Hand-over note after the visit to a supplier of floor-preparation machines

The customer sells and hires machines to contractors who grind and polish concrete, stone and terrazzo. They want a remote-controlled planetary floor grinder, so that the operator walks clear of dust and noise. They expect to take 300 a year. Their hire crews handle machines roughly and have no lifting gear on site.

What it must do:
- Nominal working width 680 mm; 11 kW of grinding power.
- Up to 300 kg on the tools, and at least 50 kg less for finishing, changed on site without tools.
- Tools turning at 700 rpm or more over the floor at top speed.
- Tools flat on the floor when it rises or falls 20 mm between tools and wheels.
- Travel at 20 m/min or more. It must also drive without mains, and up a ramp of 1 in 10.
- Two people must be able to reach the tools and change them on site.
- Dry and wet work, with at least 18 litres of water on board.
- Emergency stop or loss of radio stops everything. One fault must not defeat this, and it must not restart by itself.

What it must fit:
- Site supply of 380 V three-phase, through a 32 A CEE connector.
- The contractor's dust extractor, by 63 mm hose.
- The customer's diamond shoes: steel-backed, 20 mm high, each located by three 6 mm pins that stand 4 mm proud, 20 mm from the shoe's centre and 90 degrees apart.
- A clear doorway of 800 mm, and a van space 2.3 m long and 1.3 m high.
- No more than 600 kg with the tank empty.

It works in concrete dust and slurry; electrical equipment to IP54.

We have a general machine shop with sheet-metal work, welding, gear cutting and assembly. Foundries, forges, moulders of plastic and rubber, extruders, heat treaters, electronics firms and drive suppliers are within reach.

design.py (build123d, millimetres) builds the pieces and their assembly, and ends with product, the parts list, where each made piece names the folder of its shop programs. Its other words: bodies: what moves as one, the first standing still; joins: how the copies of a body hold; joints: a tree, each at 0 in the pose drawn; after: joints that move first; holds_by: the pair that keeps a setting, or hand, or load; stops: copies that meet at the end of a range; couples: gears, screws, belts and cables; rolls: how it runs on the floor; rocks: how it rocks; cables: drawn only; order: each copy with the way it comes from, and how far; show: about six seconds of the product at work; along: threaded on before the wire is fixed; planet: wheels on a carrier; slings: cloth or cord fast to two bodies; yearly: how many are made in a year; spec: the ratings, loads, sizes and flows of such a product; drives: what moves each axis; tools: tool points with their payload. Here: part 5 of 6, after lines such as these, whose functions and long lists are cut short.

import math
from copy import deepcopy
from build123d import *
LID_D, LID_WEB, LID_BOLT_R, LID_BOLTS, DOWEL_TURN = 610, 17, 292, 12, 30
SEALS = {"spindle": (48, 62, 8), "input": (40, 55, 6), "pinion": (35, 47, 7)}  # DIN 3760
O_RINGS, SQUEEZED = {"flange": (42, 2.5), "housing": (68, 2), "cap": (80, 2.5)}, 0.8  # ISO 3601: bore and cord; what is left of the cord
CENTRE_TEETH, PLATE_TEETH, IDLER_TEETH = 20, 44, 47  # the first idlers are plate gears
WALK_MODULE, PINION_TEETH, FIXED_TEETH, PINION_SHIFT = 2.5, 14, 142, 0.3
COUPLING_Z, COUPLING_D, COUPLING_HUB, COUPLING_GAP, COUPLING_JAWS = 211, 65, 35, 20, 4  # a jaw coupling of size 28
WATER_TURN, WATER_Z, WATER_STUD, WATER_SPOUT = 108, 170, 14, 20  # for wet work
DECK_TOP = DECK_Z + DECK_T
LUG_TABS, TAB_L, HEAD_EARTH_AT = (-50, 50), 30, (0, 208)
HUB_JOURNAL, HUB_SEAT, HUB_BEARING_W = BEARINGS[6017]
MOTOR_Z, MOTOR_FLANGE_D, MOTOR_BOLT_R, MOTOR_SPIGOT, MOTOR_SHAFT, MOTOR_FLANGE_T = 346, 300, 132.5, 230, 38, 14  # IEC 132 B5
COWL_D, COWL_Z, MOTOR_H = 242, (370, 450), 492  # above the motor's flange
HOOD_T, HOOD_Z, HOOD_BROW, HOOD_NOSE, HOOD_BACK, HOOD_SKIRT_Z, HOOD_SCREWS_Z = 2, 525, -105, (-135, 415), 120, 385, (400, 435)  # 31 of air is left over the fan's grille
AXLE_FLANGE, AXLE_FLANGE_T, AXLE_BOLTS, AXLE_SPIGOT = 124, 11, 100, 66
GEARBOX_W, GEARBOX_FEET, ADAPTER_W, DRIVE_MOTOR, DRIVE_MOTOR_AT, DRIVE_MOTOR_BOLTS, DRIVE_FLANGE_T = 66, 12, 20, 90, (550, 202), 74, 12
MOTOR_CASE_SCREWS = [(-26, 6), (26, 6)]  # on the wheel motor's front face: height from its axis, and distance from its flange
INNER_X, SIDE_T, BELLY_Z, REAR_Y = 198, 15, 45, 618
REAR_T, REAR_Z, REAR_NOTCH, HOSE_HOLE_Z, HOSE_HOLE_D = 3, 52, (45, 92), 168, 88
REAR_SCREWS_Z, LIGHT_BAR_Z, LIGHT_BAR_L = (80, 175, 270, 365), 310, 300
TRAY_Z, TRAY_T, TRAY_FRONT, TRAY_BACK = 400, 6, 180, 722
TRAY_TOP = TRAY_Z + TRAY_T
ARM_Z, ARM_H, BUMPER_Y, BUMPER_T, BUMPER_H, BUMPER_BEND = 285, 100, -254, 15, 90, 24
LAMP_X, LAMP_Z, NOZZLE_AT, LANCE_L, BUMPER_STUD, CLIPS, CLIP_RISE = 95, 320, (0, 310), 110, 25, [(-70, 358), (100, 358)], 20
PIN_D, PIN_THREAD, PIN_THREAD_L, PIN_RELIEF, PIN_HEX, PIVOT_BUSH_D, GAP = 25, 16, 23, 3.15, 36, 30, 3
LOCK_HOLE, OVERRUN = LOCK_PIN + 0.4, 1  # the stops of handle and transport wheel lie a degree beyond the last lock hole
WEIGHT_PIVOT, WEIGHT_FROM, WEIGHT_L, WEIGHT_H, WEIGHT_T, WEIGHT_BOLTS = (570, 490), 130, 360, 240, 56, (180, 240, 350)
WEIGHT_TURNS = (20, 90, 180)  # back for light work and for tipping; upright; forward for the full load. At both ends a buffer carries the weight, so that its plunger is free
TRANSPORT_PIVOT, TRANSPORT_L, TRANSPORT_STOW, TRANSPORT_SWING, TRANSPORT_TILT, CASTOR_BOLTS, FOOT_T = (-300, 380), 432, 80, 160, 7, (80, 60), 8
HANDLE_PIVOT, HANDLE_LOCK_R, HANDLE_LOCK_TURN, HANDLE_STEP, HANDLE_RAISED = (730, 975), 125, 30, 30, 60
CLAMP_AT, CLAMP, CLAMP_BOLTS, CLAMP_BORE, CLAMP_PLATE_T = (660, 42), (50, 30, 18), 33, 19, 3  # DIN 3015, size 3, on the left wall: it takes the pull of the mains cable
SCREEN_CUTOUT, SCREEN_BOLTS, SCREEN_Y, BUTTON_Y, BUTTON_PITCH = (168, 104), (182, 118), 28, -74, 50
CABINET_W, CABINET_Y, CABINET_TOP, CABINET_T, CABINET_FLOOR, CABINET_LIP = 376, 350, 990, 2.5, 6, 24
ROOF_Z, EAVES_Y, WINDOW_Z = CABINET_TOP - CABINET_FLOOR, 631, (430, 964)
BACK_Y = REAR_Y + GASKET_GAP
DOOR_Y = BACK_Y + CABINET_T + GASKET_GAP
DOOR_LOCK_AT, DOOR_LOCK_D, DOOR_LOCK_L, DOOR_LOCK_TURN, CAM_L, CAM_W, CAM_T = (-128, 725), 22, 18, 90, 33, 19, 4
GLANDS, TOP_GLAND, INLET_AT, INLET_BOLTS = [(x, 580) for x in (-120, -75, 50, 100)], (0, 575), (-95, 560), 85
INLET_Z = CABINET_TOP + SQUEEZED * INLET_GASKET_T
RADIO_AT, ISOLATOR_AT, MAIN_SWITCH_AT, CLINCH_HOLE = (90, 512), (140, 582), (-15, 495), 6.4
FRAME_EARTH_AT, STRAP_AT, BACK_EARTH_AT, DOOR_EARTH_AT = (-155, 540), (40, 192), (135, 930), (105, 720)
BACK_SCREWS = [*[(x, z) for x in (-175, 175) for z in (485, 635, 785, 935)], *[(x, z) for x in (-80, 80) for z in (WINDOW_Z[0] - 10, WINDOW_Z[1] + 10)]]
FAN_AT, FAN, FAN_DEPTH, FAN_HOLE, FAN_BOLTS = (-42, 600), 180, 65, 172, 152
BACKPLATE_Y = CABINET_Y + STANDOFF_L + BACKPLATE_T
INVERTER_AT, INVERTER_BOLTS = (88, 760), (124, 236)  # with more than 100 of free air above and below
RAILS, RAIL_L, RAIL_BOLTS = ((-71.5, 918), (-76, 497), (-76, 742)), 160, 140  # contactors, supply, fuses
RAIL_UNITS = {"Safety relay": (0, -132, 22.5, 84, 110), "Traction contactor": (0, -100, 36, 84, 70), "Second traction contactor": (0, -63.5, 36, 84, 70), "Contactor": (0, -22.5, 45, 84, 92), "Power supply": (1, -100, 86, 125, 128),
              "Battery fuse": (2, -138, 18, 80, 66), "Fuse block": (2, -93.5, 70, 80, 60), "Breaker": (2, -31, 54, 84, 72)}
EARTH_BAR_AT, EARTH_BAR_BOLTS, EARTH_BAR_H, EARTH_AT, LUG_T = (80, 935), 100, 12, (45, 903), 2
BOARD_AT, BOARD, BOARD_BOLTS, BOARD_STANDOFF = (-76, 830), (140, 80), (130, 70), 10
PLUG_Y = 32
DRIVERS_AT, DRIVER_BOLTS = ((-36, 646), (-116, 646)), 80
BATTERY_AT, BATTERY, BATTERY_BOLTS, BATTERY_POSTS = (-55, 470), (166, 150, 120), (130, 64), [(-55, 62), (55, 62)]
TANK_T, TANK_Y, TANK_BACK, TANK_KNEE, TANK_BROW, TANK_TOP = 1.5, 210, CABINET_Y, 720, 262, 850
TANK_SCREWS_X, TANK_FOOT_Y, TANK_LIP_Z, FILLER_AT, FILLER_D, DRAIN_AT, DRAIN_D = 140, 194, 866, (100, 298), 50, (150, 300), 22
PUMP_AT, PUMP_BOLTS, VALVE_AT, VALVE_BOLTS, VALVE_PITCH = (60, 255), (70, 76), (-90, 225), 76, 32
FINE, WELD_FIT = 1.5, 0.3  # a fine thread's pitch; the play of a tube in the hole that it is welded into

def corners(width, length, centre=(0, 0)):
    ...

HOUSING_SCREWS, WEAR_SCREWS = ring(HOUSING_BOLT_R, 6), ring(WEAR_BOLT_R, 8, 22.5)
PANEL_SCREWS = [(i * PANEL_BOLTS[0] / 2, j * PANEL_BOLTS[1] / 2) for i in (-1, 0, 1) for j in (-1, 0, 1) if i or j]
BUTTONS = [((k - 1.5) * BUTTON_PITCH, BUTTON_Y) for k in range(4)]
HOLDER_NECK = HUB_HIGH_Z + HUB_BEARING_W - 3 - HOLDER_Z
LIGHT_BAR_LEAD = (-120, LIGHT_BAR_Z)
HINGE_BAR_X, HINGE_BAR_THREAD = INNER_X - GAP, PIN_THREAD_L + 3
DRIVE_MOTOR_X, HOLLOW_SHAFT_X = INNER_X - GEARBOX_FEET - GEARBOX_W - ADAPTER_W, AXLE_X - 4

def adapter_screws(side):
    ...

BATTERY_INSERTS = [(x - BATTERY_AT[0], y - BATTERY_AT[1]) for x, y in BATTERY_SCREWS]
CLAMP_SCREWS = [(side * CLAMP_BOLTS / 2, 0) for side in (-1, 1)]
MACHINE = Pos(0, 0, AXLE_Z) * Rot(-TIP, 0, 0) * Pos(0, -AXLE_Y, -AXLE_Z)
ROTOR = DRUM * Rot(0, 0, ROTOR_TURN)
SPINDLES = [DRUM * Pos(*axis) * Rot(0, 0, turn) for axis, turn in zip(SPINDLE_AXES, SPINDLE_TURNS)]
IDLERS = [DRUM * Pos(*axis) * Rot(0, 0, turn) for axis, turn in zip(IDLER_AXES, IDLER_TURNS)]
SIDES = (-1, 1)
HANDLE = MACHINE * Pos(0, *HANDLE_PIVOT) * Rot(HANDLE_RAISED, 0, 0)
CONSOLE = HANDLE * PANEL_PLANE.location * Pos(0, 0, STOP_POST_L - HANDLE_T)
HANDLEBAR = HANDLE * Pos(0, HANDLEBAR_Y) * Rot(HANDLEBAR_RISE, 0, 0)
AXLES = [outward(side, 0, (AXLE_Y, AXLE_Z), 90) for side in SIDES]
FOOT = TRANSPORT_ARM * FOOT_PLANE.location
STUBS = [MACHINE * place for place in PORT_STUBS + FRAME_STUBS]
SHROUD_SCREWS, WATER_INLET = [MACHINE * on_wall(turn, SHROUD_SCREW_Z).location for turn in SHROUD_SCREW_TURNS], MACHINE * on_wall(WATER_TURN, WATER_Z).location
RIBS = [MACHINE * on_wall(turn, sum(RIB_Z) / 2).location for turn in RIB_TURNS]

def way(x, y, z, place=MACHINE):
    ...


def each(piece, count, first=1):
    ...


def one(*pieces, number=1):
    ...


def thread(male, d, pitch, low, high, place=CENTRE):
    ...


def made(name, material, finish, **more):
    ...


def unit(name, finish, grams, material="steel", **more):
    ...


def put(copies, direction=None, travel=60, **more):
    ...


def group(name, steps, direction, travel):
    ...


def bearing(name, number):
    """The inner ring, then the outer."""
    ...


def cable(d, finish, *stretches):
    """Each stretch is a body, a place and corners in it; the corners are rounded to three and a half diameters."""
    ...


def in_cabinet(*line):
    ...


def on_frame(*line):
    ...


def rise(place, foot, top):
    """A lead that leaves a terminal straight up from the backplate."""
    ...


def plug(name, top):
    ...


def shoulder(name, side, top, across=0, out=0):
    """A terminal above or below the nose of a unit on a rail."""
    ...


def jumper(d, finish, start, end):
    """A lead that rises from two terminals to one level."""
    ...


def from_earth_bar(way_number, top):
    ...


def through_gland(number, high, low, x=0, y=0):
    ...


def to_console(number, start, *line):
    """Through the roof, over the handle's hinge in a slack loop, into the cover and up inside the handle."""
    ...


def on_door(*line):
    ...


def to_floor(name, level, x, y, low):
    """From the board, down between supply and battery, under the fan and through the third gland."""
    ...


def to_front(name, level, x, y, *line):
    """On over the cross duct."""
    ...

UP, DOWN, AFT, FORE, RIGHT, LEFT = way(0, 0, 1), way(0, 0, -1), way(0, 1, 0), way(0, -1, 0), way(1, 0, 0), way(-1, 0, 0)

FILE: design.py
OUT, IN, SIDE_NAMES = (LEFT, RIGHT), (RIGHT, LEFT), ("left", "right")
STEEL, SHEET, GEAR_STEEL, SHAFT_STEEL, STAINLESS = "mild steel S235", "steel DC01", "case-hardening steel 16MnCr5", "alloy steel 42CrMo4", "stainless steel 304"
BLACK, RED_PAINT, ZINC, BRIGHT = "#26272a paint", "#c0281e paint", "zinc steel", "steel"
PLATES = ["Tool plate A-1", "Tool plate B-1", "Tool plate B-2", "Tool plate A-2"]
IDLER_BODIES = ["first idler 1", "first idler 2", "second idler 2", "second idler 1"]
IDLER_GEARS = ["Plate gear-5", "Plate gear-6", "Idler gear-1", "Idler gear-2"]
IDLER_SHAFTS = [*each("Idler shaft", 3), "Pinion shaft-1"]
TOP_BEARINGS = [*[bearing("Top", k) for k in range(1, 8)], bearing("Pinion", 1)]  # spindles, then idlers
LOW_BEARINGS, CENTRE_BEARING = [*[bearing("Low", k) for k in range(1, 4)], bearing("Tail", 1)], bearing("Low", 4)
GEARBOX_COPIES = ["Left gearbox-1", "Right gearbox-1"]
HANDLE_RANGE, TRANSPORT_RANGE = ([low - OVERRUN, high + OVERRUN] for low, high in ((-4 * HANDLE_STEP, 0), (0, TRANSPORT_SWING)))
WEIGHT_RANGE = [WEIGHT_TURNS[0] - WEIGHT_TURNS[-1], 0]
LOCKS = ["handle lock", "left weight lock", "right weight lock", "transport lock", "left release", "right release", "second handle lock", "head lock", "second transport lock"]
LOCKS_ON = ["frame", "left weight", "right weight", "transport arm", "left wheel", "right wheel", "frame", "frame", "transport arm"]
BUSH_SEATS = ["Side plate-1", "Side plate-2", "Side plate-1", "Side plate-2", "Weight arm-1", "Weight arm-2", "Transport cheek-1", "Transport cheek-2", "Wheel centre-1", "Wheel centre-1", "Wheel centre-2", "Wheel centre-2"]
HOSE_ENDS = [("Dust hose-1", "Duct stub-1", "Dust hose clamp-1"), ("Dust hose-1", "Outlet stub-1", "Dust hose clamp-2"),
             *[one("Hose cuff", "Hose stub", "Side hose clamp", number=k) for k in range(1, 5)]]
THREADLOCKED = [*[one("Spindle bolt", "Spindle", number=k) for k in range(1, 5)], *[one("Wheel bolt", "Axle", number=k) for k in (1, 2)], ["Pivot pin-3", "Hinge bar-1"], ["Pivot pin-4", "Hinge bar-1"],
                *[one("Door pin", "Hinge knuckle", number=k) for k in (1, 2)]]
MAIN_MOTOR = "permanent-magnet motor IEC 132 B5, 380 V 11 kW, 72 Nm, with thermistor"
GEARMOTOR = "brushless geared motor 24 V 400 W, 100:1 with hollow output shaft for 5 kN, Hall sensors and spring-applied brake"
TYRE = "solid rubber wheel 290x86, 400 kg, block tread, vulcanised on a steel rim with six holes"
MAIN_SWITCH = "main switch-disconnector, three-pole, 400 V 40 A, IP65, with a knob for a padlock"
DOOR_LOCK_UNIT = "quarter-turn lock with key, IP65, housing M22x1.5"
PLUNGER, SWIVEL_CASTOR = "spring index plunger with rest position, hardened pin 12, stroke 12, M20x1.5", "swivel castor 100 mm, polyurethane, 300 kg"
MOTOR_RATIO = 1 + FIXED_TEETH / PINION_TEETH * IDLER_TEETH / CENTRE_TEETH
MOTOR_TORQUE, MOTOR_RPM, GEAR_EFFICIENCY, TOOL_LOAD = 72, 1950, 0.9, 2940  # N m, rpm, share, N
DRUM_TORQUE = round(MOTOR_TORQUE * MOTOR_RATIO * GEAR_EFFICIENCY)


def tool_holder(k):
    """One plate with its magnets and cushion, built on the bench."""
    bushes, washers = each("Cushion bush", 6, 6 * k + 1), each("Cushion washer", 6, 6 * k + 1)
    return [put(PLATES[k]), put(each("Pot magnet", 3, 3 * k + 1), DOWN), put(each("Magnet screw", 3, 3 * k + 1), DOWN), put(each("Shoe pin", 9, 9 * k + 1), UP),
            *group(f"cushion {k + 1}", [put(f"Cushion-{k + 1}"), put(bushes[:3], DOWN), put(bushes[3:], UP)], UP, 60), put(washers[:3], UP), put(each("Cushion bolt", 3, 3 * k + 1), UP)]


def gear_shaft(k, shaft, gear, place, *more):
    """Its bearings are pressed on at the bench, by their inner rings."""
    return group(f"shaft {k}", [put(shaft), put(f"Gear key-{k}", way(1, 0, 0, place), 20), put(gear, UP, 90), put(TOP_BEARINGS[k - 1], UP, 90), *more], UP, 130)


def coupling_hub(k, direction):
    return [put(f"Coupling hub-{k}", direction, 70), put(f"Coupling screw-{k}", way(-1, 0, 0, ROTOR), 20)]


def earthed(k, direction):
    return [put(f"Earth {piece}-{k}", direction, 20) for piece in ("lug", "washer", "screw")]

def wheel_drive(k):
    n, out, inward, radial = k + 1, OUT[k], IN[k], way(1, 0, 0, AXLES[k])
    flange = [put(f"Axle flange-{n}"), put(bearing("Axle", n), inward), put(f"Bearing circlip-{n}", inward, 20)]
    axle_steps = [put(f"Axle-{n}"), put(f"Disc key-{n}", radial, 20), put(f"Drive disc-{n}", inward, 130), *group(f"flange {n}", flange, inward, 110), put(f"Axle circlip-{n}", inward, 80), put(f"Axle key-{n}", radial, 20)]
    wheel = [put(f"Wheel centre-{n}"), put(f"Pivot bush-{9 + 2 * k}", inward), put(f"Pivot bush-{10 + 2 * k}", out), put(one("Plunger body", "Plunger pin", number=5 + k), out, 80)]
    gearmotor = [put([GEARBOX_COPIES[k], f"Wheel motor-{n}", f"Hollow shaft-{n}"]), put(each("Wheel motor screw", 4, 4 * k + 1), inward), put(each("Motor case screw", 2, 2 * k + 1), FORE, 20)]
    return [{"group": f"gearmotor {n}", "steps": gearmotor}, put(f"@gearmotor {n}", path=[way(-SIDES[k] * 8, 0, 0), way(0, 0, 14), way(0, 200, 0)]), *group(f"axle {n}", axle_steps, out, 120), put(each("Gearbox screw", 4, 4 * k + 1), out),
            *group(f"wheel {n}", wheel, out, 100), put(f"Wheel washer-{n}", out), put(f"Wheel bolt-{n}", out), put(one("Tyre", "Wheel rim", number=n), out, 100), put(each("Rim screw", 6, 6 * k + 1), out)]


def hinged(name, hinge, steps, out, inward):
    """An arm gets its bush, goes onto its pin, and takes its lock nut and plunger."""
    return [*group(name, steps, out, 60), put(f"Pivot pin-{hinge}", out, 45), put(f"Pivot nut-{hinge - 2}", inward, 15), put(one("Plunger body", "Plunger pin", number=hinge - 3), out)]


def swing_weight(k):
    return [put(f"Weight arm-{k + 1}"), put(f"Pivot bush-{5 + k}", IN[k]), put(f"Weight-{k + 1}", OUT[k]), put(each("Weight screw", 3, 3 * k + 1), OUT[k], 70),
            put(f"Grab handle-{k + 1}", OUT[k]), put(each("Grab screw", 2, 2 * k + 1), OUT[k], 90)]


def friction_stack(k):
    return [put(f"Friction lining-{2 * k + 1}", AFT, 130), put(f"Friction screw-{k + 1}", OUT[k], 70), put(f"Friction lining-{2 * k + 2}", IN[k], 25),
            *[put(f"Friction {piece}-{k + 1}", IN[k], 20) for piece in ("washer", "spring", "nut")]]


# The hub's bearings are pressed in by their outer rings; the holder then slides into them, so that the pinion can be turned into mesh by hand
HUB_STEPS = [put("Motor hub-1"), put(bearing("Hub", 1), DOWN), put("Bearing spacer-1", UP, 110), put(bearing("Hub", 2), UP)]
SHROUD_STEPS = [
    put("Deck-1"), put(each("Pivot lug", 2), UP), put("Gear guard-1", DOWN), put("Shroud top-1", DOWN), put("Seal collar-1", DOWN), put("Shroud wall-1", DOWN), *[put(f"Hose stub-{k + 1}", way(0, 0, 1, STUBS[k])) for k in range(2)],
    *[put(f"Shroud rib-{k + 1}", way(0, 0, 1, place), 10) for k, place in enumerate(RIBS)],
    *[put(f"Shroud {piece}-{k + 1}", way(0, 0, side, seat), 20) for k, seat in enumerate(SHROUD_SCREWS) for piece, side in (("screw", -1), ("nut", 1))],
    put("Water inlet-1", way(0, 0, 1, WATER_INLET), 30), put("Nozzle nut-2", way(0, 0, -1, WATER_INLET), 20), *earthed(4, UP),
    put("Dust seal-1", DOWN), put("Grease nipple-1", UP), *group("hub", HUB_STEPS, UP, 60), put("Fixed gear-1", DOWN, 180), put(each("Hub screw", 8), UP, 100)]
LID_STEPS = [
    put("Drum lid-1"), put(one("Pinion seal", "Breather", "Wear ring"), UP), put(each("Wear ring screw", len(WEAR_SCREWS)), UP), put(TOP_BEARINGS[7], DOWN),
    *group("pinion", [put("Pinion shaft-1"), put("Pinion sleeve-1", DOWN, 90)], UP, 100),  # a tube backs the inner ring from below
    put("Grease plate-1", DOWN), put("Gear key-8", way(1, 0, 0, IDLERS[3]), 20), put("Idler gear-2", DOWN), put(LOW_BEARINGS[3], DOWN)]
HEAD_STEPS = [
    put("Drum body-1"), *[put(bearing("Spindle", k), DOWN) for k in range(1, 5)],
    *group("cap", [put("Centre cap-1"), put("Sump magnet-1", UP), put("Cap O-ring-1", DOWN, 40)], UP, 110), put(each("Cap washer", 8), DOWN), put(each("Cap bolt", 8), DOWN),
    put(one("Filler ring", "Level ring"), DOWN), put(one("Filler plug", "Level plug"), DOWN),
    *[step for k in range(4) for step in gear_shaft(k + 1, f"Spindle-{k + 1}", f"Plate gear-{k + 1}", SPINDLES[k])],  # a sleeve backs each inner ring from below
    *[step for k in range(1, 5) for step in group(f"seal {k}", [put(f"Seal housing-{k}"), put(f"Spindle seal-{k}", DOWN), put(f"Housing O-ring-{k}", UP, 20)], DOWN, 70)], put(each("Housing screw", 24), DOWN),
    *[step for k in range(3) for step in gear_shaft(k + 5, IDLER_SHAFTS[k], IDLER_GEARS[k], IDLERS[k], put(LOW_BEARINGS[k], DOWN))],
    *group("input", [put("Input shaft-1"), put("Gear key-9", way(1, 0, 0, ROTOR), 20), put("Central gear-1", DOWN), put(CENTRE_BEARING, DOWN), put(bearing("Input", 1), UP, 90)], UP, 90),
    put(each("Dowel", 2), UP), *group("lid", LID_STEPS, UP, 130), put(each("Lid screw", LID_BOLTS), UP), put("Input seal-1", UP, 70),
    put("Coupling key-1", way(1, 0, 0, ROTOR), 20), *coupling_hub(1, UP), put("Coupling spider-1", UP), put("Hollow holder-1", UP, 80), put(each("Holder screw", 8), UP),
    *group("shroud", SHROUD_STEPS, UP, 270), put("Lock nut-1", UP), *group("motor", [put(one("Main motor", "Main rotor")), *coupling_hub(2, DOWN)], UP, 110), put(each("Motor screw", 4), UP),
    *[put(f"Flange key-{k + 1}", way(1, 0, 0, SPINDLES[k]), 20) for k in range(4)],
    *[step for k in range(1, 5) for step in group(f"drive flange {k}", [put(f"Drive flange-{k}"), put(f"Spindle V-ring-{k}", UP, 40)], DOWN, 70)],
    *[step for k in range(1, 5) for step in group(f"end cap {k}", [put(f"End cap-{k}"), put(f"Flange O-ring-{k}", UP, 20)], DOWN, 40)], put(each("Spindle washer", 4), DOWN), put(each("Spindle bolt", 4), DOWN),
    *[step for k in range(4) for step in group(f"plate {k + 1}", tool_holder(k), DOWN, 60)],
    put([copy for k in range(4) for copy in each("Cushion washer", 3, 6 * k + 4)], DOWN), put(each("Plate bolt", 12), DOWN, 70)]
PANEL_UP, BAR_UP, HANDLE_UP, HANDLE_DOWN = way(0, 0, 1, CONSOLE), way(0, 1, 0, HANDLE), way(0, 0, 1, HANDLE), way(0, 0, -1, HANDLE)
HANDLE_STEPS = [
    put("Handle trough-1"), put("Hinge bar-1", RIGHT, 400), *[put(f"Handle {piece}-{k + 1}", out, 90) for piece in ("cheek", "sector") for k, out in enumerate((RIGHT, LEFT))], put(each("Foot nut", 2), HANDLE_UP, 130),
    *group("cover", [put("Handle cover-1"), put("Hose hanger-1", BAR_UP), put(each("Panel stop", len(PANEL_SCREWS)), way(0, 0, -1, CONSOLE), 20)], HANDLE_UP, 170), put("Handlebar-1", BAR_UP), put("Clamp plate-1", LEFT),
    put(each("Grip", 2), way(0, 1, 0, HANDLEBAR), 140), put(each("Handle foot", 2), HANDLE_DOWN), put(each("Grommet", 2), HANDLE_UP), put("Clamp half-1", LEFT), put("Clamp half-2", LEFT), put(each("Clamp screw", 2), LEFT),
    put("Panel gasket-1", PANEL_UP),
    *group("panel", [put("Control panel-1"), put(one("Screen", "Key selector", "Start button", "Emergency stop", "Speed knob"), PANEL_UP), put(each("Screen screw", 4) + each("Ring nut", 4), way(0, 0, -1, CONSOLE))], PANEL_UP, 60),
    put(each("Panel screw", len(PANEL_SCREWS)), PANEL_UP)]
TRANSPORT_STEPS = [
    put("Transport arm-1"), put("Castor foot-1", way(0, 0, 1, FOOT)), *[put(f"Transport cheek-{k + 1}", OUT[k]) for k in range(2)], *[put(f"Pivot bush-{7 + k}", IN[k], 25) for k in range(2)],
    put(one("Castor plate", "Castor fork", "Castor wheel"), way(0, 0, 1, FOOT)), put(each("Castor screw", 4), way(0, 0, 1, FOOT), 140)]
BACKPLATE_STEPS = [
    put("Backplate-1"), put(each("Board standoff", 4), FORE), put([*one("Inverter", "Earth bar", "Controller board"), *each("Wheel driver", 2), *each("DIN rail", 3)], AFT), *earthed(1, AFT),
    put([*each("Unit screw", 10), *each("Rail screw", 6), *each("Board screw", 4)], AFT), put(one(*RAIL_UNITS), AFT), put(each("End clamp", 6), AFT)]
CABINET_STEPS = [
    put("Cabinet shell-1"), put(each("Clinch nut", 2), AFT, 20), put(each("Backplate standoff", 4), FORE), put("Cabinet floor-1", DOWN), put("Cabinet roof-1", UP),
    *group("door frame", [put("Cabinet frame-1"), put(each("Back stop", len(BACK_SCREWS)), FORE)], AFT, 60), put("Back gasket-1", AFT),
    *group("backplate", BACKPLATE_STEPS, AFT, 300), put(each("Backplate screw", 4), AFT), *[put(f"Outlet filter-{k + 1}", OUT[k]) for k in range(2)],
    put(each("Cable gland", 4), DOWN), put("Main switch-1", path=[way(0, 0, -38), way(0, 170, 0)]), put("Switch knob-1", UP), put("Radio receiver-1", path=[way(0, 0, -38), way(0, 190, 0)]), put("Aerial-1", UP),
    put("Battery switch-1", path=[way(0, 0, -64), way(0, 90, 0)]), put("Ring nut-5", UP), put(["Cable gland-5", "Inlet gasket-1"], UP), put("Mains inlet-1", UP), put(each("Inlet screw", 4), UP),
    put("Inlet seal-1", UP), put("Inlet cap-1", UP)]
TANK_STEPS = [put("Tank back-1"), put("Drain socket-1", DOWN), put("Tank front-1", FORE, 160), put("Tank side-1", LEFT), put("Tank side-2", RIGHT), put("Filler neck-1", UP), put("Strainer-1", DOWN), put("Filler cap-1", UP)]
DOOR_STEPS = [
    put("Cabinet door-1"), put(each("Door lug", 2), AFT), put("Earth stud-1", AFT), put("Earth lug-5", FORE), put("Earth washer-5", FORE), put("Earth nut-1", FORE), put("Door gasket-1", FORE),
    put(one("Door lock", "Lock spindle"), AFT), put("Door lock nut-1", FORE), put("Fan-1", FORE), put("Fan filter-1", AFT), put(each("Fan screw", 4), AFT)]
BACK_STEPS = [
    put("Cabinet back-1"), put(each("Hinge knuckle", 2), AFT), put("Earth stud-2", AFT), put("Earth lug-6", FORE), put("Earth washer-6", FORE), put("Earth nut-2", FORE),
    *group("door", DOOR_STEPS, AFT, 100), put(each("Door washer", 2), AFT, 20), put("Door pin-1", DOWN, 30), put("Door pin-2", UP, 30), put("Lock cam-1", FORE), put("Cam screw-1", FORE)]

# Supply rails
#   380 V three-phase, 32 A: inlet, main switch, breaker, contactor, inverter (25 A), main motor (6 mm2, with earth and thermistor cores).
#   Earth: from the inlet to the earth bar, and from there to inverter (10 mm2), supply, backplate, frame, and cabinet back and door, each on bare metal. A braid bonds the head to the frame.
#   24 V: the supply on the breaker is a charger, which holds this rail at 27.2 V (3.4 V a cell; 28.8 V at most) and gives 17 A. The battery adds up to 80 A through its 63 A fuse and key switch, and alone gives 26 to 22 V.
#     Both meet on the fuse block, which also has the minus bar. All that hangs on this rail is of the vehicle kind, for 18 to 32 V.
#     Its ways: the supply (25 A, 4 mm2), each wheel driver (40 A, 6 mm2; 32 A peak) through a pole of each traction contactor, the two being in series, the safety relay with all three contactor coils (2 A, 0.75 mm2),
#     and the controller board (7.5 A, 1.5 mm2; 4.9 A with everything on at 28.8 V). On the board the converter and each plug that gives power have a fuse of their own, in a holder.
#   5 V, 0.5 A from the board's converter: processor and RS-485 lines.
# Drivers and inputs
#   Each wheel motor, its Hall sensors and its brake: one cable from its wheel driver. Drivers and inverter: one RS-485 line from the board; screen and radio receiver: a second.
#   The leads of both lines are shielded twisted pairs, and a driver or inverter that misses its frames for 0.2 s stops.
#   Pump, two valves and lamps: MOSFET outputs of the board. The fan runs whenever the board has power. Key selector and speed knob: inputs of the screen.
#   The two contacts of the emergency stop and the two of the receiver's stop relay make two channels to the safety relay, which drops on a break in either and on a short between them.
#   It holds in all three contactors, each traction contactor by an output of its own, and the inverter's safe-torque-off input, watches the contactors' mirror contacts, and comes back only with the start button. Without their supply the wheels' brakes fall.
#   On "manual", two more contacts of the key selector bridge the receiver's. The board reads the safety relay's state, but neither feeds it nor has a part in the stop.
# Each lead below is one cable with all its cores, drawn to the middle of its terminals; the water tubes are listed with them
POWER, GREY, EARTH, RED, TUBE = "black rubber", "grey plastic", "#9acd32 plastic", "red plastic", "blue plastic"
INLET, POSTS = (-INLET_AT[0], INLET_Z - 30, INLET_AT[1] - BACKPLATE_Y), [(BATTERY_AT[0] + x, BATTERY_AT[1] + y) for x, y in BATTERY_POSTS]
POST_TOP, MOTOR_TOP = TRAY_TOP + CABINET_FLOOR + BATTERY[2] + 10, DRIVE_MOTOR_AT[1] + DRIVE_MOTOR / 2
SUPPLY_TOP, INVERTER_FOOT, INVERTER_TOP = RAILS[1][1] + RAIL_UNITS["Power supply"][3] / 2, INVERTER_AT[1] - 109, INVERTER_AT[1] + 109
DRIVER_POWER, DRIVER_SIGNAL = DRIVERS_AT[0][1] - 24, DRIVERS_AT[0][1] + 26
SWITCH_STUDS = [(ISOLATOR_AT[0], ISOLATOR_AT[1] + y) for y in (-11, 11)]
STUD_Z, CLIP_Z, VALVE_Z, STUD_Y = ROOF_Z - 57, CLIPS[0][1] + CLIP_RISE, TRAY_Z - 15, BUMPER_Y + BUMPER_STUD
MIST_VALVE, WET_VALVE = (VALVE_AT[0] + side * VALVE_PITCH / 2 for side in SIDES)
BACK_LEVEL, DOOR_LEVEL = BACK_Y - BACKPLATE_Y - LUG_T, DOOR_Y - BACKPLATE_Y - LUG_T
CABLES = [
    # Mains
    cable(10, POWER, in_cabinet(INLET, (INLET[0], 890, INLET[2]), (26, 890, 140), (26, ROOF_Z - 55, 140))),
    cable(10, POWER, in_cabinet((-MAIN_SWITCH_AT[0] - 25, RAILS[0][1] + 23, 134), (-43.5, RAILS[0][1] + 9, 134), *shoulder("Breaker", 1, 134, -12.5)[::-1])),
    cable(10, POWER, in_cabinet(*shoulder("Breaker", -1, 162, 9), (-22, 880, 162), *shoulder("Contactor", 1, 162, -3, 2)[::-1])),
    cable(10, POWER, in_cabinet(*shoulder("Contactor", -1, 118, 12), (3, 840, 118), (3, INVERTER_FOOT - 40, 132), (75, INVERTER_FOOT - 40, 132), (75, INVERTER_FOOT, 132))),
    cable(14, POWER, in_cabinet((-GLANDS[0][0], INVERTER_FOOT + 20, 165)), on_frame(*through_gland(0, INVERTER_FOOT + 20, 315), (-150, 510, 325), (-160, 465, 382), (-160, 330, 382), (-160, 215, 310)),
          ("head", MACHINE, (-165, 115, 320), (-165, 50, 380), (-145, 0, 425), (-145, 0, MOTOR_Z + 150))),
    cable(7, POWER, in_cabinet(*shoulder("Breaker", -1, 86, 22), (-9, 590, 86), (-66, 590, 86), (-66, SUPPLY_TOP, 86))),
    # Earth
    cable(5, EARTH, in_cabinet((INLET[0] + 17, *INLET[1:]), *from_earth_bar(4, INLET[2])[::-1])),
    jumper(4, EARTH, from_earth_bar(0, 30), rise((EARTH_AT[0] + 7, EARTH_AT[1]), LUG_T, 30)),
    cable(6, EARTH, in_cabinet(*from_earth_bar(2, 90), (EARTH_BAR_AT[0], INVERTER_TOP, 90))),
    cable(4, EARTH, in_cabinet(*from_earth_bar(1, 72), (8, 890, 72), (8, 590, 72), (-78, 585, 72), (-78, SUPPLY_TOP, 72))),
    cable(4, EARTH, in_cabinet(*from_earth_bar(3, 110), (140, 900, 135), *rise((BACK_EARTH_AT[0] + 7, BACK_EARTH_AT[1]), BACK_LEVEL, 215)[::-1])),
    cable(4, EARTH, in_cabinet(*rise((BACK_EARTH_AT[0], BACK_EARTH_AT[1] - 7), BACK_LEVEL, 232), (138, 885, 232), (100, 810, 205)), on_door(*rise((DOOR_EARTH_AT[0] + 7, DOOR_EARTH_AT[1]), DOOR_LEVEL, 232)[::-1])),
    cable(5, EARTH, in_cabinet(*rise((EARTH_BAR_AT[0] + 39, EARTH_BAR_AT[1]), EARTH_BAR_H, 150), (119, 890, 185)), on_frame(*through_gland(1, 660, 366, -5.4), (-110, FRAME_EARTH_AT[1] + 12, 366), *[(FRAME_EARTH_AT[0] + 7, FRAME_EARTH_AT[1], z) for z in (366, TRAY_Z - LUG_T)])),
    cable(5, EARTH, on_frame(*[(STRAP_AT[0] - 7, STRAP_AT[1], z) for z in (TRAY_Z - LUG_T, 365)], (-15, 180, 330)), ("head", MACHINE, *[(HEAD_EARTH_AT[0] + 7, HEAD_EARTH_AT[1], z) for z in (295, DECK_TOP + LUG_T)])),
    # 24 V
    cable(8, RED, on_frame((*POSTS[1], POST_TOP), (*POSTS[1], POST_TOP + 35)), in_cabinet(*shoulder("Battery fuse", -1, 150)[::-1])),
    cable(8, RED, in_cabinet(*shoulder("Battery fuse", 1, 150)), on_frame((*SWITCH_STUDS[0], 830), (*SWITCH_STUDS[0], STUD_Z))),
    cable(8, RED, on_frame((*SWITCH_STUDS[1], STUD_Z), (*SWITCH_STUDS[1], 790)), in_cabinet(*shoulder("Fuse block", 1, 170, -32)[::-1])),
    cable(8, POWER, on_frame((*POSTS[0], POST_TOP), (*POSTS[0], POST_TOP + 40)), in_cabinet((20, 585, 110), *shoulder("Fuse block", -1, 110, 25)[::-1])),
    cable(7, POWER, in_cabinet((-105, SUPPLY_TOP, 86), *shoulder("Fuse block", -1, 86, -11.5)[::-1])),
    cable(8, POWER, in_cabinet(*shoulder("Fuse block", 1, 138, 9.5), (-97, 914, 138), *shoulder("Second traction contactor", 1, 138, 0, -3)[::-1])),
    jumper(8, POWER, shoulder("Second traction contactor", -1, 90), shoulder("Traction contactor", 1, 90, 0, -3)),
    cable(8, POWER, in_cabinet(*shoulder("Traction contactor", -1, 122, 7), (-100, 798, 122), (-100, 700, 122), *rise((-56, DRIVER_POWER), 42, 122)[::-1])),
    cable(8, POWER, in_cabinet(*shoulder("Traction contactor", -1, 122, -14), (-116, 700, 122), *rise((-126, DRIVER_POWER), 42, 122)[::-1])),
    jumper(5, POWER, shoulder("Fuse block", 1, 70, 0, -8), plug("supply", 70)),
    cable(4, POWER, in_cabinet(*shoulder("Fuse block", 1, 134, -14.5, -6), (-108, 870, 134), *shoulder("Safety relay", 1, 134, -6, -6)[::-1])),
    cable(10, POWER, in_cabinet(*rise((-24, DRIVER_POWER), 42, 150), (68, 600, 178)), on_frame(*through_gland(1, 545, 350, 2.8), (-78, 572, 305), (-78, 572, MOTOR_TOP))),
    cable(10, POWER, in_cabinet(*rise((-95, DRIVER_POWER), 42, 160), (-GLANDS[3][0], 505, 160)), on_frame(*through_gland(3, 455, 350), (78, 572, 305), (78, 572, MOTOR_TOP))),
    # Stop circuit
    to_console(1, shoulder("Safety relay", 1, 183, 4, -4), (BUTTONS[2][0], BUTTON_Y, -85), (*BUTTONS[2], -43)),
    cable(4, GREY, in_cabinet(*shoulder("Safety relay", 1, 112, -4, 6), (-RADIO_AT[0] - 46, ROOF_Z - 15, 130), (-RADIO_AT[0] - 30, ROOF_Z - 15, 130))),
    jumper(4, GREY, shoulder("Safety relay", -1, 102, 6, -7), shoulder("Contactor", -1, 102, -8, -7)),
    jumper(4, GREY, shoulder("Safety relay", 1, 98, 6, 7), shoulder("Traction contactor", 1, 98, 10, 7)),
    jumper(4, GREY, shoulder("Safety relay", 1, 103, 1, 6), shoulder("Second traction contactor", 1, 103, 10, 7)),
    cable(4, GREY, in_cabinet(*shoulder("Safety relay", -1, 148, -6, -5), (-100, 876, 148), (-30, 876, 148), (-5, 850, 148), (INVERTER_AT[0] - 70, 850, 148))),
    *[cable(4, GREY, ("handle", CONSOLE, *[(x, BUTTON_Y - 6, z) for x, z in ((start, -43), (start, low), (BUTTONS[2][0], low), (BUTTONS[2][0], -43))])) for start, low in ((BUTTONS[0][0], -76), (BUTTONS[1][0], -66))],
    # From the board
    jumper(4, GREY, plug("relay", 98), shoulder("Safety relay", -1, 98, 6, 5)),
    *[cable(4, GREY, in_cabinet(*plug(f"{name} driver", 82), (*lane, 82), *rise((x - 12, DRIVER_SIGNAL), 40, 82)[::-1])) for name, lane, (x, z) in zip(SIDE_NAMES, ((-61, 790), (-116, 772)), DRIVERS_AT)],
    cable(4, GREY, in_cabinet(*plug("inverter", 105), (INVERTER_AT[0] - 70, BOARD_AT[1] + PLUG_Y, 105))),
    cable(5, GREY, in_cabinet(*plug("receiver", 175)), on_frame((RADIO_AT[0] + 20, RADIO_AT[1] + 28, 900), (RADIO_AT[0] + 20, RADIO_AT[1] + 28, ROOF_Z - 30))),
    cable(4, GREY, in_cabinet(*plug("fan", 190), (-20, 870, 225), (122, 870, 238), (85, 790, 215)), on_door((130, FAN_AT[1] + 60, 240), (FAN_AT[0] + FAN / 2, FAN_AT[1] + 60, 240))),
    to_console(0, plug("screen", 200), (-18, 50, -75), (-18, 50, -28)),
    *[cable(4, GREY, ("handle", CONSOLE, (x, y, -43), (x, y, -62), (x, 0, -62), (x, 0, -28))) for x, y in (BUTTONS[0], BUTTONS[3])],
    cable(4, GREY, *to_floor("light bar", 181, 0, 5.5, 364), on_frame((100, 602, 364), (-LIGHT_BAR_LEAD[0], 602, 340), (-LIGHT_BAR_LEAD[0], 602, LIGHT_BAR_Z), (-LIGHT_BAR_LEAD[0], REAR_Y + REAR_T, LIGHT_BAR_Z))),
    to_front("pump", 176, 5, 2, (22, 320, 368), (22, PUMP_AT[1] + 24, 368)),
    to_front("valve", 176, -5, 2, (-10, 330, 345), (WET_VALVE + 34, 280, 345), (WET_VALVE + 34, VALVE_AT[1], 358), (WET_VALVE + 13, VALVE_AT[1], 358)),
    *[to_front(f"{name} lamp", 170, 3 * side, -4, (25 * side, 350, 345), (side * 150, 335, 345), (side * 194, 300, CLIP_Z), (side * 194, -84, CLIP_Z), (side * 150, -125, 365), (side * LAMP_X, -195, LAMP_Z), (side * LAMP_X, STUD_Y, LAMP_Z))
      for side, name in zip(SIDES, SIDE_NAMES)],
    # Water: strainer, pump and valves, then the mist nozzle or the inlet of the shroud
    cable(8, TUBE, on_frame((*DRAIN_AT, TRAY_TOP - 56), (*DRAIN_AT, 308), (100, PUMP_AT[1] + 12, 308), (100, PUMP_AT[1] + 12, TRAY_Z - 59))),
    cable(8, TUBE, on_frame((100, PUMP_AT[1] - 12, TRAY_Z - 59), (100, PUMP_AT[1] - 12, 308), (VALVE_AT[0], 295, 308), (VALVE_AT[0], 295, VALVE_Z), (VALVE_AT[0], VALVE_AT[1] + 13, VALVE_Z))),
    cable(8, TUBE, on_frame((MIST_VALVE, VALVE_AT[1] - 13, VALVE_Z), (MIST_VALVE, 175, VALVE_Z), (-185, 140, CLIP_Z), (-185, -88, CLIP_Z), (-140, -125, 352), (-70, -165, 335), (NOZZLE_AT[0], -185, NOZZLE_AT[1]), (NOZZLE_AT[0], STUD_Y, NOZZLE_AT[1]))),
    cable(8, TUBE, on_frame((WET_VALVE, VALVE_AT[1] - 13, VALVE_Z), (WET_VALVE, 178, VALVE_Z), (WET_VALVE, 178, 300), (-118, 335, 272)), ("head", WATER_INLET, (0, 75, 55), (0, 0, 55), (0, 0, WATER_SPOUT))),
]

product = {
    "name": "Remote-controlled planetary floor grinder, 680 mm",
    "yearly": 300,
    "pieces": {
        **made("Tool plate A", STEEL, "chrome"), **made("Tool plate B", STEEL, "chrome"), **made("Cushion", "rubber NBR", "black rubber"), **made("Cushion bush", "free-cutting steel 11SMnPb30", ZINC),
        **made("Drive flange", "steel C45", ZINC), **made("End cap", SHAFT_STEEL, ZINC), **made("Spindle", SHAFT_STEEL, BRIGHT), **made("Seal housing", "aluminium 6061-T6", "aluminium"),
        **made("Plate gear", GEAR_STEEL, BRIGHT), **made("Idler gear", GEAR_STEEL, BRIGHT), **made("Central gear", GEAR_STEEL, BRIGHT), **made("Fixed gear", SHAFT_STEEL, BRIGHT),
        **made("Idler shaft", SHAFT_STEEL, BRIGHT), **made("Pinion shaft", GEAR_STEEL, BRIGHT), **made("Input shaft", SHAFT_STEEL, BRIGHT), **made("Grease plate", "steel C45", BRIGHT),
        **made("Drum body", "aluminium A356", "aluminium"), **made("Drum lid", "aluminium A356", "aluminium"), **made("Centre cap", "aluminium 6061-T6", "aluminium"), **made("Wear ring", "stainless spring steel 301", "stainless steel"),
        **made("Hollow holder", "steel C45", BRIGHT, threads=[thread(True, HUB_JOURNAL, 2, HOLDER_NECK + 4, HOLDER_NECK + 21)]), **made("Bearing spacer", STEEL, BRIGHT), **made("Motor hub", "cast iron", BLACK),
        **made("Deck", STEEL, BLACK), **made("Pivot lug", STEEL, BLACK, threads=[thread(False, PIN_THREAD, FINE, 0, SIDE_T)]), **made("Gear guard", STEEL, BLACK), **made("Shroud top", SHEET, BLACK),
        **made("Shroud wall", STEEL, BLACK), **made("Shroud rib", STEEL, BLACK), **made("Seal collar", STEEL, BLACK), **made("Hose stub", STEEL, BLACK), **made("Skirt", "rubber NR", "#55565a rubber"), **made("Motor hood", "aluminium 5052-H32", RED_PAINT),
        **made("Side plate", STEEL, BLACK, threads=[thread(False, PIN_THREAD, FINE, 0, SIDE_T, WEIGHT_PIVOT)]), **made("Cross duct", STEEL, BLACK), **made("Duct stub", STEEL, BLACK), **made("Outlet stub", STEEL, BLACK),
        **made("Tray", STEEL, BLACK), **made("Bumper", STEEL, BLACK), **made("Transport lug", STEEL, BLACK, threads=[thread(False, PIN_THREAD, FINE, 0, SIDE_T)]), **made("Drive guard", STEEL, "#3c3d40 paint"),
        **made("Foot bar", STEEL, BLACK), **made("Buffer shelf", STEEL, BLACK), **made("Rear plate", STEEL, "#3c3d40 paint"), **made("Axle flange", "aluminium 6061-T6", "aluminium"), **made("Axle", SHAFT_STEEL, BRIGHT), **made("Drive disc", "steel C45", ZINC),
        **made("Wheel centre", "aluminium 6061-T6", BLACK), **made("Pivot bush", "phosphor bronze", "bronze"), **made("Pivot pin", SHAFT_STEEL, ZINC, threads=[thread(True, PIN_THREAD, FINE, -PIN_THREAD_L, -PIN_RELIEF)]),
        **made("Weight arm", STEEL, BLACK), **made("Weight", "cast iron", BLACK), **made("Transport arm", STEEL, BLACK), **made("Transport cheek", STEEL, BLACK), **made("Castor foot", STEEL, BLACK),
        **made("Hinge bar", "structural steel S355", BLACK, threads=[thread(False, PIN_THREAD, FINE, side * (HINGE_BAR_X - HINGE_BAR_THREAD), side * HINGE_BAR_X) for side in SIDES]), **made("Handle sector", STEEL, BLACK),
        **made("Handle trough", STEEL, BLACK), **made("Handle cheek", STEEL, BLACK), **made("Hose hanger", STEEL, BLACK), **made("Handle cover", STEEL, BLACK), **made("Handlebar", STAINLESS, "stainless steel"), **made("Control panel", "aluminium 5052-H32", RED_PAINT),
        **made("Cabinet shell", SHEET, BLACK), **made("Cabinet floor", STEEL, BLACK), **made("Cabinet roof", STEEL, BLACK), **made("Cabinet frame", SHEET, BLACK), **made("Cabinet back", SHEET, BLACK), **made("Cabinet door", SHEET, BLACK),
        **made("Hinge knuckle", STEEL, BLACK), **made("Door lug", STEEL, BLACK), **made("Backplate", STEEL, ZINC), **made("Controller board", "FR4", "green"),
        **made("Tank back", STAINLESS, "stainless steel"), **made("Tank front", STAINLESS, "stainless steel"), **made("Tank side", STAINLESS, "stainless steel"),
        **{name: {"bought": standard} for standard, names in {
            "ISO7089 M8": ["Door washer"], "ISO7089 M12": ["Cushion washer"], "ISO2338 8x20": ["Dowel"], "MAGNET 30x5": ["Sump magnet"],
            "ISO4035 M12": ["Lamp nut", "Nozzle nut"], "ISO4035 M16x1.5": ["Pivot nut"], "ISO4032 M5": ["Earth nut"], "ISO4032 M6": ["Shroud nut"], "ISO4032 M10": ["Buffer nut"], "ISO7040 M10": ["Friction nut"],
            "CLINCH M5": ["Clinch nut"], "STUD M5x12": ["Earth stud"], "ISO4026 M8x12": ["Coupling screw"],
            "ISO4017 M12x45": ["Cushion bolt", "Plate bolt"], "ISO4017 M12x30": ["Spindle bolt"], "ISO4017 M8x25": ["Cap bolt"], "ISO4017 M10x20": ["Wheel bolt"], "ISO4017 M10x55": ["Friction screw"],
            "ISO4762 M5x8": ["Unit screw", "Earth screw", "Pump screw", "Clip screw"], "ISO4762 M5x12": ["Inlet screw"], "ISO4762 M5x20": ["Wheel motor screw"], "ISO4762 M6x12": ["Backplate screw", "Cabinet screw"],
            "ISO4762 M6x20": ["Housing screw", "Battery screw"], "ISO4762 M6x30": ["Clamp screw"], "ISO4762 M8x20": ["Holder screw", "Rim screw"], "ISO4762 M8x30": ["Lid screw", "Grab screw"], "ISO4762 M8x40": ["Gearbox screw"],
            "ISO4762 M10x30": ["Stop screw"], "ISO4762 M12x35": ["Motor screw"], "ISO4762 M12x45": ["Hub screw"], "ISO4762 M12x55": ["Weight screw"], "ISO4762 M16x30": ["Head stop screw"],
            "ISO7045 M3x6": ["Board screw"], "ISO7380 M4x6": ["Motor case screw"], "ISO7380 M4x8": ["Screen screw"], "ISO7380 M4x16": ["Fan screw"], "ISO7380 M5x6": ["Rail screw"],
            "ISO7380 M5x8": ["Panel screw", "Back screw", "Cam screw", "Light bar screw", "Tank lip screw"], "ISO7380 M5x10": ["Hood screw", "Wear ring screw"],
            "ISO7380 M6x8": ["Tank foot screw"], "ISO7380 M6x12": ["Shroud screw"], "ISO7380 M6x16": ["Rear screw"], "ISO7380 M8x12": ["Castor screw"],
            "STANDOFF M6x10": ["Backplate standoff"], "STANDOFF M5x6": ["Back stop", "Panel stop"], "STANDOFF M3x10": ["Board standoff"],
            **{"ORING {}x{}".format(*size): [f"{name.capitalize()} O-ring"] for name, size in O_RINGS.items()}}.items() for name in names},
        # The turning drum throws its oil outward, over the spindle and tail bearings, which are open. The others are sealed or packed with grease
        **{f"{name} bearing {part}": unit(kind, BRIGHT, grams) for name, kind, grams in (
            ("Spindle", "ball bearing 6207 C3", 145), ("Top", "ball bearing 6205-2RS C3", 65), ("Low", "ball bearing 6205-2RS C3", 65), ("Input", "ball bearing 6008-2RS C3", 95), ("Hub", "ball bearing 6017-2RS C3", 450),
            ("Axle", "ball bearing 4205-2RS", 80), ("Pinion", "cylindrical roller bearing NJ 206", 100), ("Tail", "cylindrical roller bearing NJ 205", 68)) for part in ("inner", "outer")},
        **{f"{name.capitalize()} seal": unit("radial shaft seal with dust lip DIN 3760 AS {}x{}x{} NBR".format(*size), "black rubber", 15, "rubber NBR") for name, size in SEALS.items()},
        **{name: unit(f"parallel key DIN 6885 A {size}", BRIGHT, grams) for name, size, grams in (("Flange key", "8x7x28", 12), ("Gear key", "8x7x28", 12), ("Axle key", "8x7x28", 12), ("Disc key", "8x7x28", 12), ("Coupling key", "10x8x32", 19))},
        "Coupling hub": unit("jaw coupling hub, size 28, bore 38 with keyway", BRIGHT, 670, threads=[{"male": False, "d": 8, "pitch": 1.25, "from": [-COUPLING_D / 2, 0, COUPLING_HUB / 2], "to": [-MOTOR_SHAFT / 2, 0, COUPLING_HUB / 2]}]),
        "Coupling spider": unit("polyurethane spider for jaw coupling, size 28, 98 Shore A, 160 Nm", "red plastic", 25, "TPU"),
        "Axle circlip": unit("circlip DIN 471 25x1.2", "blackened steel", 2, "spring steel", flexible=True),
        "Bearing circlip": unit("circlip DIN 472 52x2", "blackened steel", 8, "spring steel", flexible=True),
        "Pinion sleeve": unit("hardened inner ring IR 30x35x13, plunge-ground as a seal's track", BRIGHT, 25, "bearing steel 100Cr6"),
        "Spindle washer": unit("bonded sealing washer 12.7x20x1.5", ZINC, 2), "Cap washer": unit("bonded sealing washer 8.7x16x1", ZINC, 1),
        "Filler ring": unit("sealing ring DIN 7603 A 20x24", "aluminium", 0.5, "aluminium"), "Level ring": unit("sealing ring DIN 7603 A 12x16", "aluminium", 0.35, "aluminium"),
        "Dust seal": unit("V-ring VL-450 NBR", "black rubber", 65, "rubber NBR"), "Spindle V-ring": unit("V-ring VA-65 NBR", "black rubber", 7, "rubber NBR"),
        "Breather": unit("breather plug M12x1.5 with oil-repellent membrane", "stainless steel", 12, STAINLESS, threads=[thread(True, 12, FINE, -10, 0)]), "Grease nipple": unit("grease nipple DIN 71412 A M6", ZINC, 3, threads=[thread(True, 6, 1, -6, 0)]),
        "Cable clip": unit("lined P-clip 18", ZINC, 8), "End clamp": unit("snap-on end clamp for top-hat rail", "light grey plastic", 10, "PA6 V0"), "Earth bar": unit("earth bar, six ways to 16 mm2", "brass", 90, "brass"),
        "Fan filter": unit("fan filter 204 mm, IP54, mat under a louvred grille", "black plastic", 170, "ABS V0"), "Outlet filter": unit("snap-in outlet filter 148 mm, IP54, mat under a louvred grille", "black plastic", 110, "ABS V0"),
        "Back gasket": unit("self-adhesive closed-cell EPDM foam gasket 18x5", "black rubber", 25, "foam"), "Door gasket": unit("self-adhesive soft closed-cell polyurethane foam gasket 10x5", "black rubber", 12, "foam"),
        "Panel gasket": unit("self-adhesive closed-cell EPDM foam gasket, 4.5 thick, die-cut", "black rubber", 12, "foam"),
        "Inlet gasket": unit("flange gasket for a CEE inlet 32 A IP67", "black rubber", 18, "rubber EPDM"), "Inlet seal": unit("sealing ring for a CEE inlet 32 A IP67", "black rubber", 8, "rubber EPDM"),
        "Inlet cap": unit("watertight cap with tether for a CEE inlet 32 A", "red plastic", 45, "TPE"),

        "Door lock": unit(DOOR_LOCK_UNIT, "chrome", 35, "zinc", threads=[thread(True, DOOR_LOCK_D, FINE, -DOOR_LOCK_L, 0)]),
        "Lock spindle": unit(DOOR_LOCK_UNIT, "chrome", 28, "zinc", threads=[thread(False, 5, 0.8, -DOOR_LOCK_L - CAM_T, 10 - DOOR_LOCK_L - CAM_T)]),
        "Door lock nut": unit("lock nut M22x1.5 for a quarter-turn lock", ZINC, 10, threads=[thread(False, DOOR_LOCK_D, FINE, 0, 5)]), "Lock cam": unit("cranked cam for a quarter-turn lock, square 8", ZINC, 25),
        "Door pin": unit("shoulder screw ISO 7379 8x10, M6", "stainless steel", 11, STAINLESS, threads=[thread(True, 6, 1, -11, 0)]),
        "Clamp plate": unit("weld plate DIN 3015, size 3", BLACK, 42, threads=[thread(False, 6, 1, 0, CLAMP_PLATE_T + 7, place) for place in CLAMP_SCREWS]),
        "Clamp half": unit("ribbed clamp half DIN 3015, size 3, for cable of 19 to 21", "black plastic", 15, "PA6"),
        "Foot nut": unit("weld nut DIN 929 M8", BLACK, 5, threads=[thread(False, 8, 1.25, 0, 6.5)]),
        "Magnet screw": unit("cross-recessed countersunk screw ISO 7046 M5x12", ZINC, 2, threads=[thread(True, 5, 0.8, -12, -2.7)]),
        "Main switch": unit(MAIN_SWITCH, "black plastic", 170, "PA6 V0", threads=[thread(True, 22, 1, 0, 15)]), "Switch knob": unit(MAIN_SWITCH, "red plastic", 50, "PA6 V0", threads=[thread(False, 22, 1, 0, 10)]),
        "Buffer": unit("conical rubber buffer 50x40, M10 stud", "black rubber", 130, "rubber NR", threads=[thread(True, 10, 1.5, -28, 0)]),
        "Handle foot": unit("domed rubber buffer 40x45, M8 stud", "black rubber", 75, "rubber NR", threads=[thread(True, 8, 1.25, -13, 0)]), "Grab handle": unit("tubular handle, holes 180 apart", "black plastic", 170, "PA6-GF30"),
        "Friction lining": unit("friction washer 10.5x34x4, brake lining", "brown plastic", 6, "phenolic laminate"), "Friction washer": unit("washer DIN 440 M10", ZINC, 19),
        "Friction spring": unit("disc spring DIN 2093 28x10.2x1", "blackened steel", 4, "spring steel"),
        "Battery switch": unit("battery master switch with key, 24 V 100 A", "red plastic", 110, "PA6", threads=[thread(True, 22, 1, 0, 15)]),
        "Wheel washer": unit("washer DIN 440 M10", ZINC, 19), "Earth washer": unit("toothed lock washer DIN 6797 M5", ZINC, 0.25), "Earth lug": unit("crimp lug M5", "brass", 2, "copper"),
        "Pot magnet": unit("countersunk neodymium pot magnet 29x6", "nickel", 26),
        "Shoe pin": unit("set screw ISO 4026 M6x16, self-locking with a nylon patch DIN 267-28", ZINC, 2.8, threads=[thread(True, 6, 1, -16, 0)]),
        "Filler plug": unit("magnetic screw plug DIN 908 M20x1.5", ZINC, 40, threads=[thread(True, 20, FINE, -12, 0)]), "Level plug": unit("screw plug DIN 910 M12x1.5", ZINC, 20, threads=[thread(True, 12, FINE, -12, 0)]),
        "Lock nut": unit("bearing lock nut M85x2 with locking insert", BRIGHT, 430, threads=[thread(False, HUB_JOURNAL, 2, 0, 16)]),
        "Main motor": unit(MAIN_MOTOR, "#1d1e20 paint", 62000, threads=[{"male": False, "d": 5, "pitch": 0.8, "from": [0, side * COWL_D / 2, z], "to": [0, side * (COWL_D / 2 - 10), z]} for side in SIDES for z in HOOD_SCREWS_Z]),
        "Main rotor": unit(MAIN_MOTOR, BRIGHT, 25000),
        **{name: unit(GEARMOTOR, "#c9cacb paint", 4800, "aluminium", threads=[*[thread(False, 8, 1.25, -16, 0, place) for place in corners(AXLE_BOLTS, AXLE_BOLTS)],
                                                                                 *[thread(False, 5, 0.8, DRIVE_MOTOR_X - INNER_X, DRIVE_MOTOR_X - INNER_X + 12, place) for place in adapter_screws(side)]])
           for name, side in zip(("Left gearbox", "Right gearbox"), SIDES)},
        "Wheel motor": unit(GEARMOTOR, "#17181a paint", 2300, threads=[{"male": False, "d": 4, "pitch": 0.7, "from": [-DRIVE_MOTOR / 2, *place], "to": [8 - DRIVE_MOTOR / 2, *place]} for place in MOTOR_CASE_SCREWS]),
        "Hollow shaft": unit(GEARMOTOR, BRIGHT, 400),
        "Tyre": unit(TYRE, "#3d3e40 rubber", 3500, "rubber NR"), "Wheel rim": unit(TYRE, BLACK, 1720),
        "Plunger body": unit(PLUNGER, "blackened steel", 60, threads=[thread(True, 20, FINE, -SIDE_T, 0)]), "Plunger pin": unit(PLUNGER, "black plastic", 70),
        "Castor plate": unit(SWIVEL_CASTOR, ZINC, 400), "Castor fork": unit(SWIVEL_CASTOR, ZINC, 450), "Castor wheel": unit(SWIVEL_CASTOR, "#c8641e plastic", 550),
        "Dust hose": unit("wire-wound polyurethane hose, bore 63", "#c9a183 plastic", 420, "TPU"),
        **{name: unit("wire-wound polyurethane hose, bore 50", "#cfcfcf plastic", 190, "TPU") for name in ("Left hose", "Right hose")},
        "Hose cuff": unit("cement-on hose end cuff, bore 50", "#cfcfcf plastic", 15, "TPU"),
        "Side hose clamp": unit("worm-drive hose clip 40-60", "stainless steel", 25, STAINLESS, flexible=True), "Dust hose clamp": unit("worm-drive hose clip 50-70", "stainless steel", 28, STAINLESS, flexible=True),
        "Skirt strap": unit("cam-buckle webbing strap 25x2400", "black fabric", 110, "fabric", flexible=True), "Grip": unit("handlebar grip for 28 mm tube", "black rubber", 50, "rubber"), "Grommet": unit("sealing membrane grommet M20, IP67, for cable of 7 to 10", "black rubber", 3, "rubber EPDM"),
        "Screen": unit("7-inch touch panel 24 V 5 W, RS-485, IP65 with its own seal", "black plastic", 600, "ABS", threads=[thread(False, 4, 0.7, 0, 7, place) for place in corners(*SCREEN_BOLTS)]),
        **{name: unit(kind + ", IP65", f"{colour} plastic", grams, "PA6", threads=[thread(True, 22, 1, -14, 0)]) for name, kind, colour, grams in (
            ("Key selector", "key selector switch 22 mm, 24 V, manual-off-remote, three poles", "black", 60), ("Start button", "lit push button 22 mm, 24 V", "green", 40),
            ("Emergency stop", "emergency stop button 22 mm, 24 V, two NC contacts", "red", 70), ("Speed knob", "panel potentiometer 22 mm, 10k", "black", 35))},
        "Ring nut": unit("ring nut M22x1", "black plastic", 3, "PA6", threads=[thread(False, 22, 1, 0, 7)]),
        "Inverter": unit("frequency inverter 380 V 11 kW 25 A, with fan and safe torque off", "dark grey plastic", 4500, "ABS V0"), "Wheel driver": unit("brushless motor driver 24 V 40 A, with brake output", "black paint", 350, "aluminium"),
        "DIN rail": unit("top-hat rail EN 60715 35x7.5", ZINC, 55), "Breaker": unit("circuit breaker, three-pole, 400 V C32", "light grey plastic", 340, "PA6 V0"),
        "Contactor": unit("contactor, three-pole, 400 V 32 A, with mirror contact, wide-range coil 24 V", "light grey plastic", 530, "PA6 V0"),
        **{name: unit("contactor, two-pole, 24 V DC 63 A, with mirror contact, wide-range coil 24 V", "light grey plastic", 300, "PA6 V0") for name in ("Traction contactor", "Second traction contactor")}, "Safety relay": unit("two-channel safety relay 24 V 3 W, wide-range, with monitored start", "yellow plastic", 190, "PA6 V0"),
        "Fuse block": unit("distribution block 24 V 100 A with minus bar and fuses of 40, 40, 25, 7.5 and 2 A", "light grey plastic", 260, "PA6 V0"), "Battery fuse": unit("fuse holder with 63 A fuse, 24 V", "light grey plastic", 90, "PA6 V0"),
        "Power supply": unit("rail power supply and charger, 380 V to 24 V 480 W, set to float the battery at 27.2", "aluminium", 1400, "aluminium"),
        "Battery": unit("LiFePO4 battery 24 V 20 Ah, 80 A peak, with protection board and thermistor", "black plastic", 4900, "ABS V0", threads=[thread(False, 6, 1, 0, 12, place) for place in BATTERY_INSERTS]),
        "Fan": unit("fan 180 mm 24 V 20 W, 300 m3/h", "black plastic", 750, "PBT-GF30", threads=[thread(False, 4, 0.7, FAN_DEPTH - 25, FAN_DEPTH, place) for place in corners(FAN_BOLTS, FAN_BOLTS)]),
        "Cable gland": unit("cable gland M25x1.5, with an insert that grips each of its cables", "black plastic", 20, "PA6", threads=[thread(True, 25, FINE, -8, 0)]), "Mains inlet": unit("CEE panel inlet 400 V 32 A, 3P+E, IP67, with bayonet ring", "red plastic", 300, "PA6"),
        "Radio receiver": unit("radio remote-control receiver 24 V 2 W, with two-channel stop relay", "black plastic", 150, "ABS", threads=[thread(True, 12, 1, 0, 15)]),
        "Aerial": unit("screw-on aerial 433 MHz", "black plastic", 25, "ABS", threads=[thread(False, 12, 1, 0, 10)]),
        "Front lamp": unit("LED work lamp 24 V 10 W, M12 stud", "black paint", 180, "aluminium", threads=[thread(True, 12, 1.75, -BUMPER_STUD, 0)]), "Light bar": unit("LED light bar 24 V 8 W", "white plastic", 90, "aluminium"),
        "Pump": unit("diaphragm water pump 24 V 30 W, 4 bar", "black plastic", 620, "PP"), "Water valve": unit("twin solenoid valve 24 V 5 W", "brass", 260, "brass"),
        "Mist nozzle": unit("bulkhead mist lance M12", "brass", 115, "brass", threads=[thread(True, 12, 1.75, -BUMPER_STUD, 0)]),
        "Water inlet": unit("bulkhead push-in fitting M12 for 8 mm tube", "brass", 35, "brass", threads=[thread(True, 12, 1.75, -WATER_STUD, 0)]),
        "Strainer": unit("water strainer G1/4 with push-in fitting", "grey plastic", 20, "PP", threads=[thread(True, 13.2, 1.337, -10, 0)]),
        "Drain socket": unit("weld-on socket G1/4", "stainless steel", 40, STAINLESS, threads=[thread(False, 13.2, 1.337, -12, TANK_T)]),
        "Filler neck": unit("weld-on filler neck M50x2", "stainless steel", 100, STAINLESS, threads=[thread(True, FILLER_D, 2, 6, 22)]),
        "Filler cap": unit("vented filler cap M50x2", "black plastic", 30, "PP", threads=[thread(False, FILLER_D, 2, -14, 0)]),
    },
    "bodies": {
        "frame": each("Side plate", 2),
        "head": [*one("Deck", "Gear guard", "Shroud top", "Shroud wall", "Skirt", "Skirt strap", "Fixed gear", "Motor hub", "Main motor", "Motor hood", "Seal collar", "Dust seal", "Grease nipple"), *each("Shroud rib", len(RIBS)), *each("Hood screw", 4),
                 *each("Pivot lug", 2), *each("Hose stub", 2), *each("Hose cuff", 2), *each("Side hose clamp", 2),
                 *each("Hub screw", 8), *each("Motor screw", 4), *each("Hub bearing outer", 2), *each("Pivot pin", 2), *each("Pivot nut", 2), *each("Shroud screw", 2), *each("Shroud nut", 2),
                 "Water inlet-1", "Nozzle nut-2", *one("Earth lug", "Earth washer", "Earth screw", number=4)],
        "drum": [*one("Drum body", "Drum lid", "Centre cap", "Cap O-ring", "Sump magnet", "Filler plug", "Filler ring", "Level plug", "Level ring", "Breather", "Input seal", "Pinion seal", "Hollow holder", "Bearing spacer", "Lock nut", "Input bearing outer"),
                 "Wear ring-1", *each("Wear ring screw", len(WEAR_SCREWS)),
                 *each("Cap washer", 8), *each("Cap bolt", 8), *each("Seal housing", 4), *each("Spindle seal", 4), *each("Housing screw", 24), *each("Dowel", 2), *each("Lid screw", LID_BOLTS), *each("Holder screw", 8),
                 *each("Hub bearing inner", 2), *each("Housing O-ring", 4), *each("Spindle bearing outer", 4), *[outside for inside, outside in [*TOP_BEARINGS, *LOW_BEARINGS, CENTRE_BEARING]]],
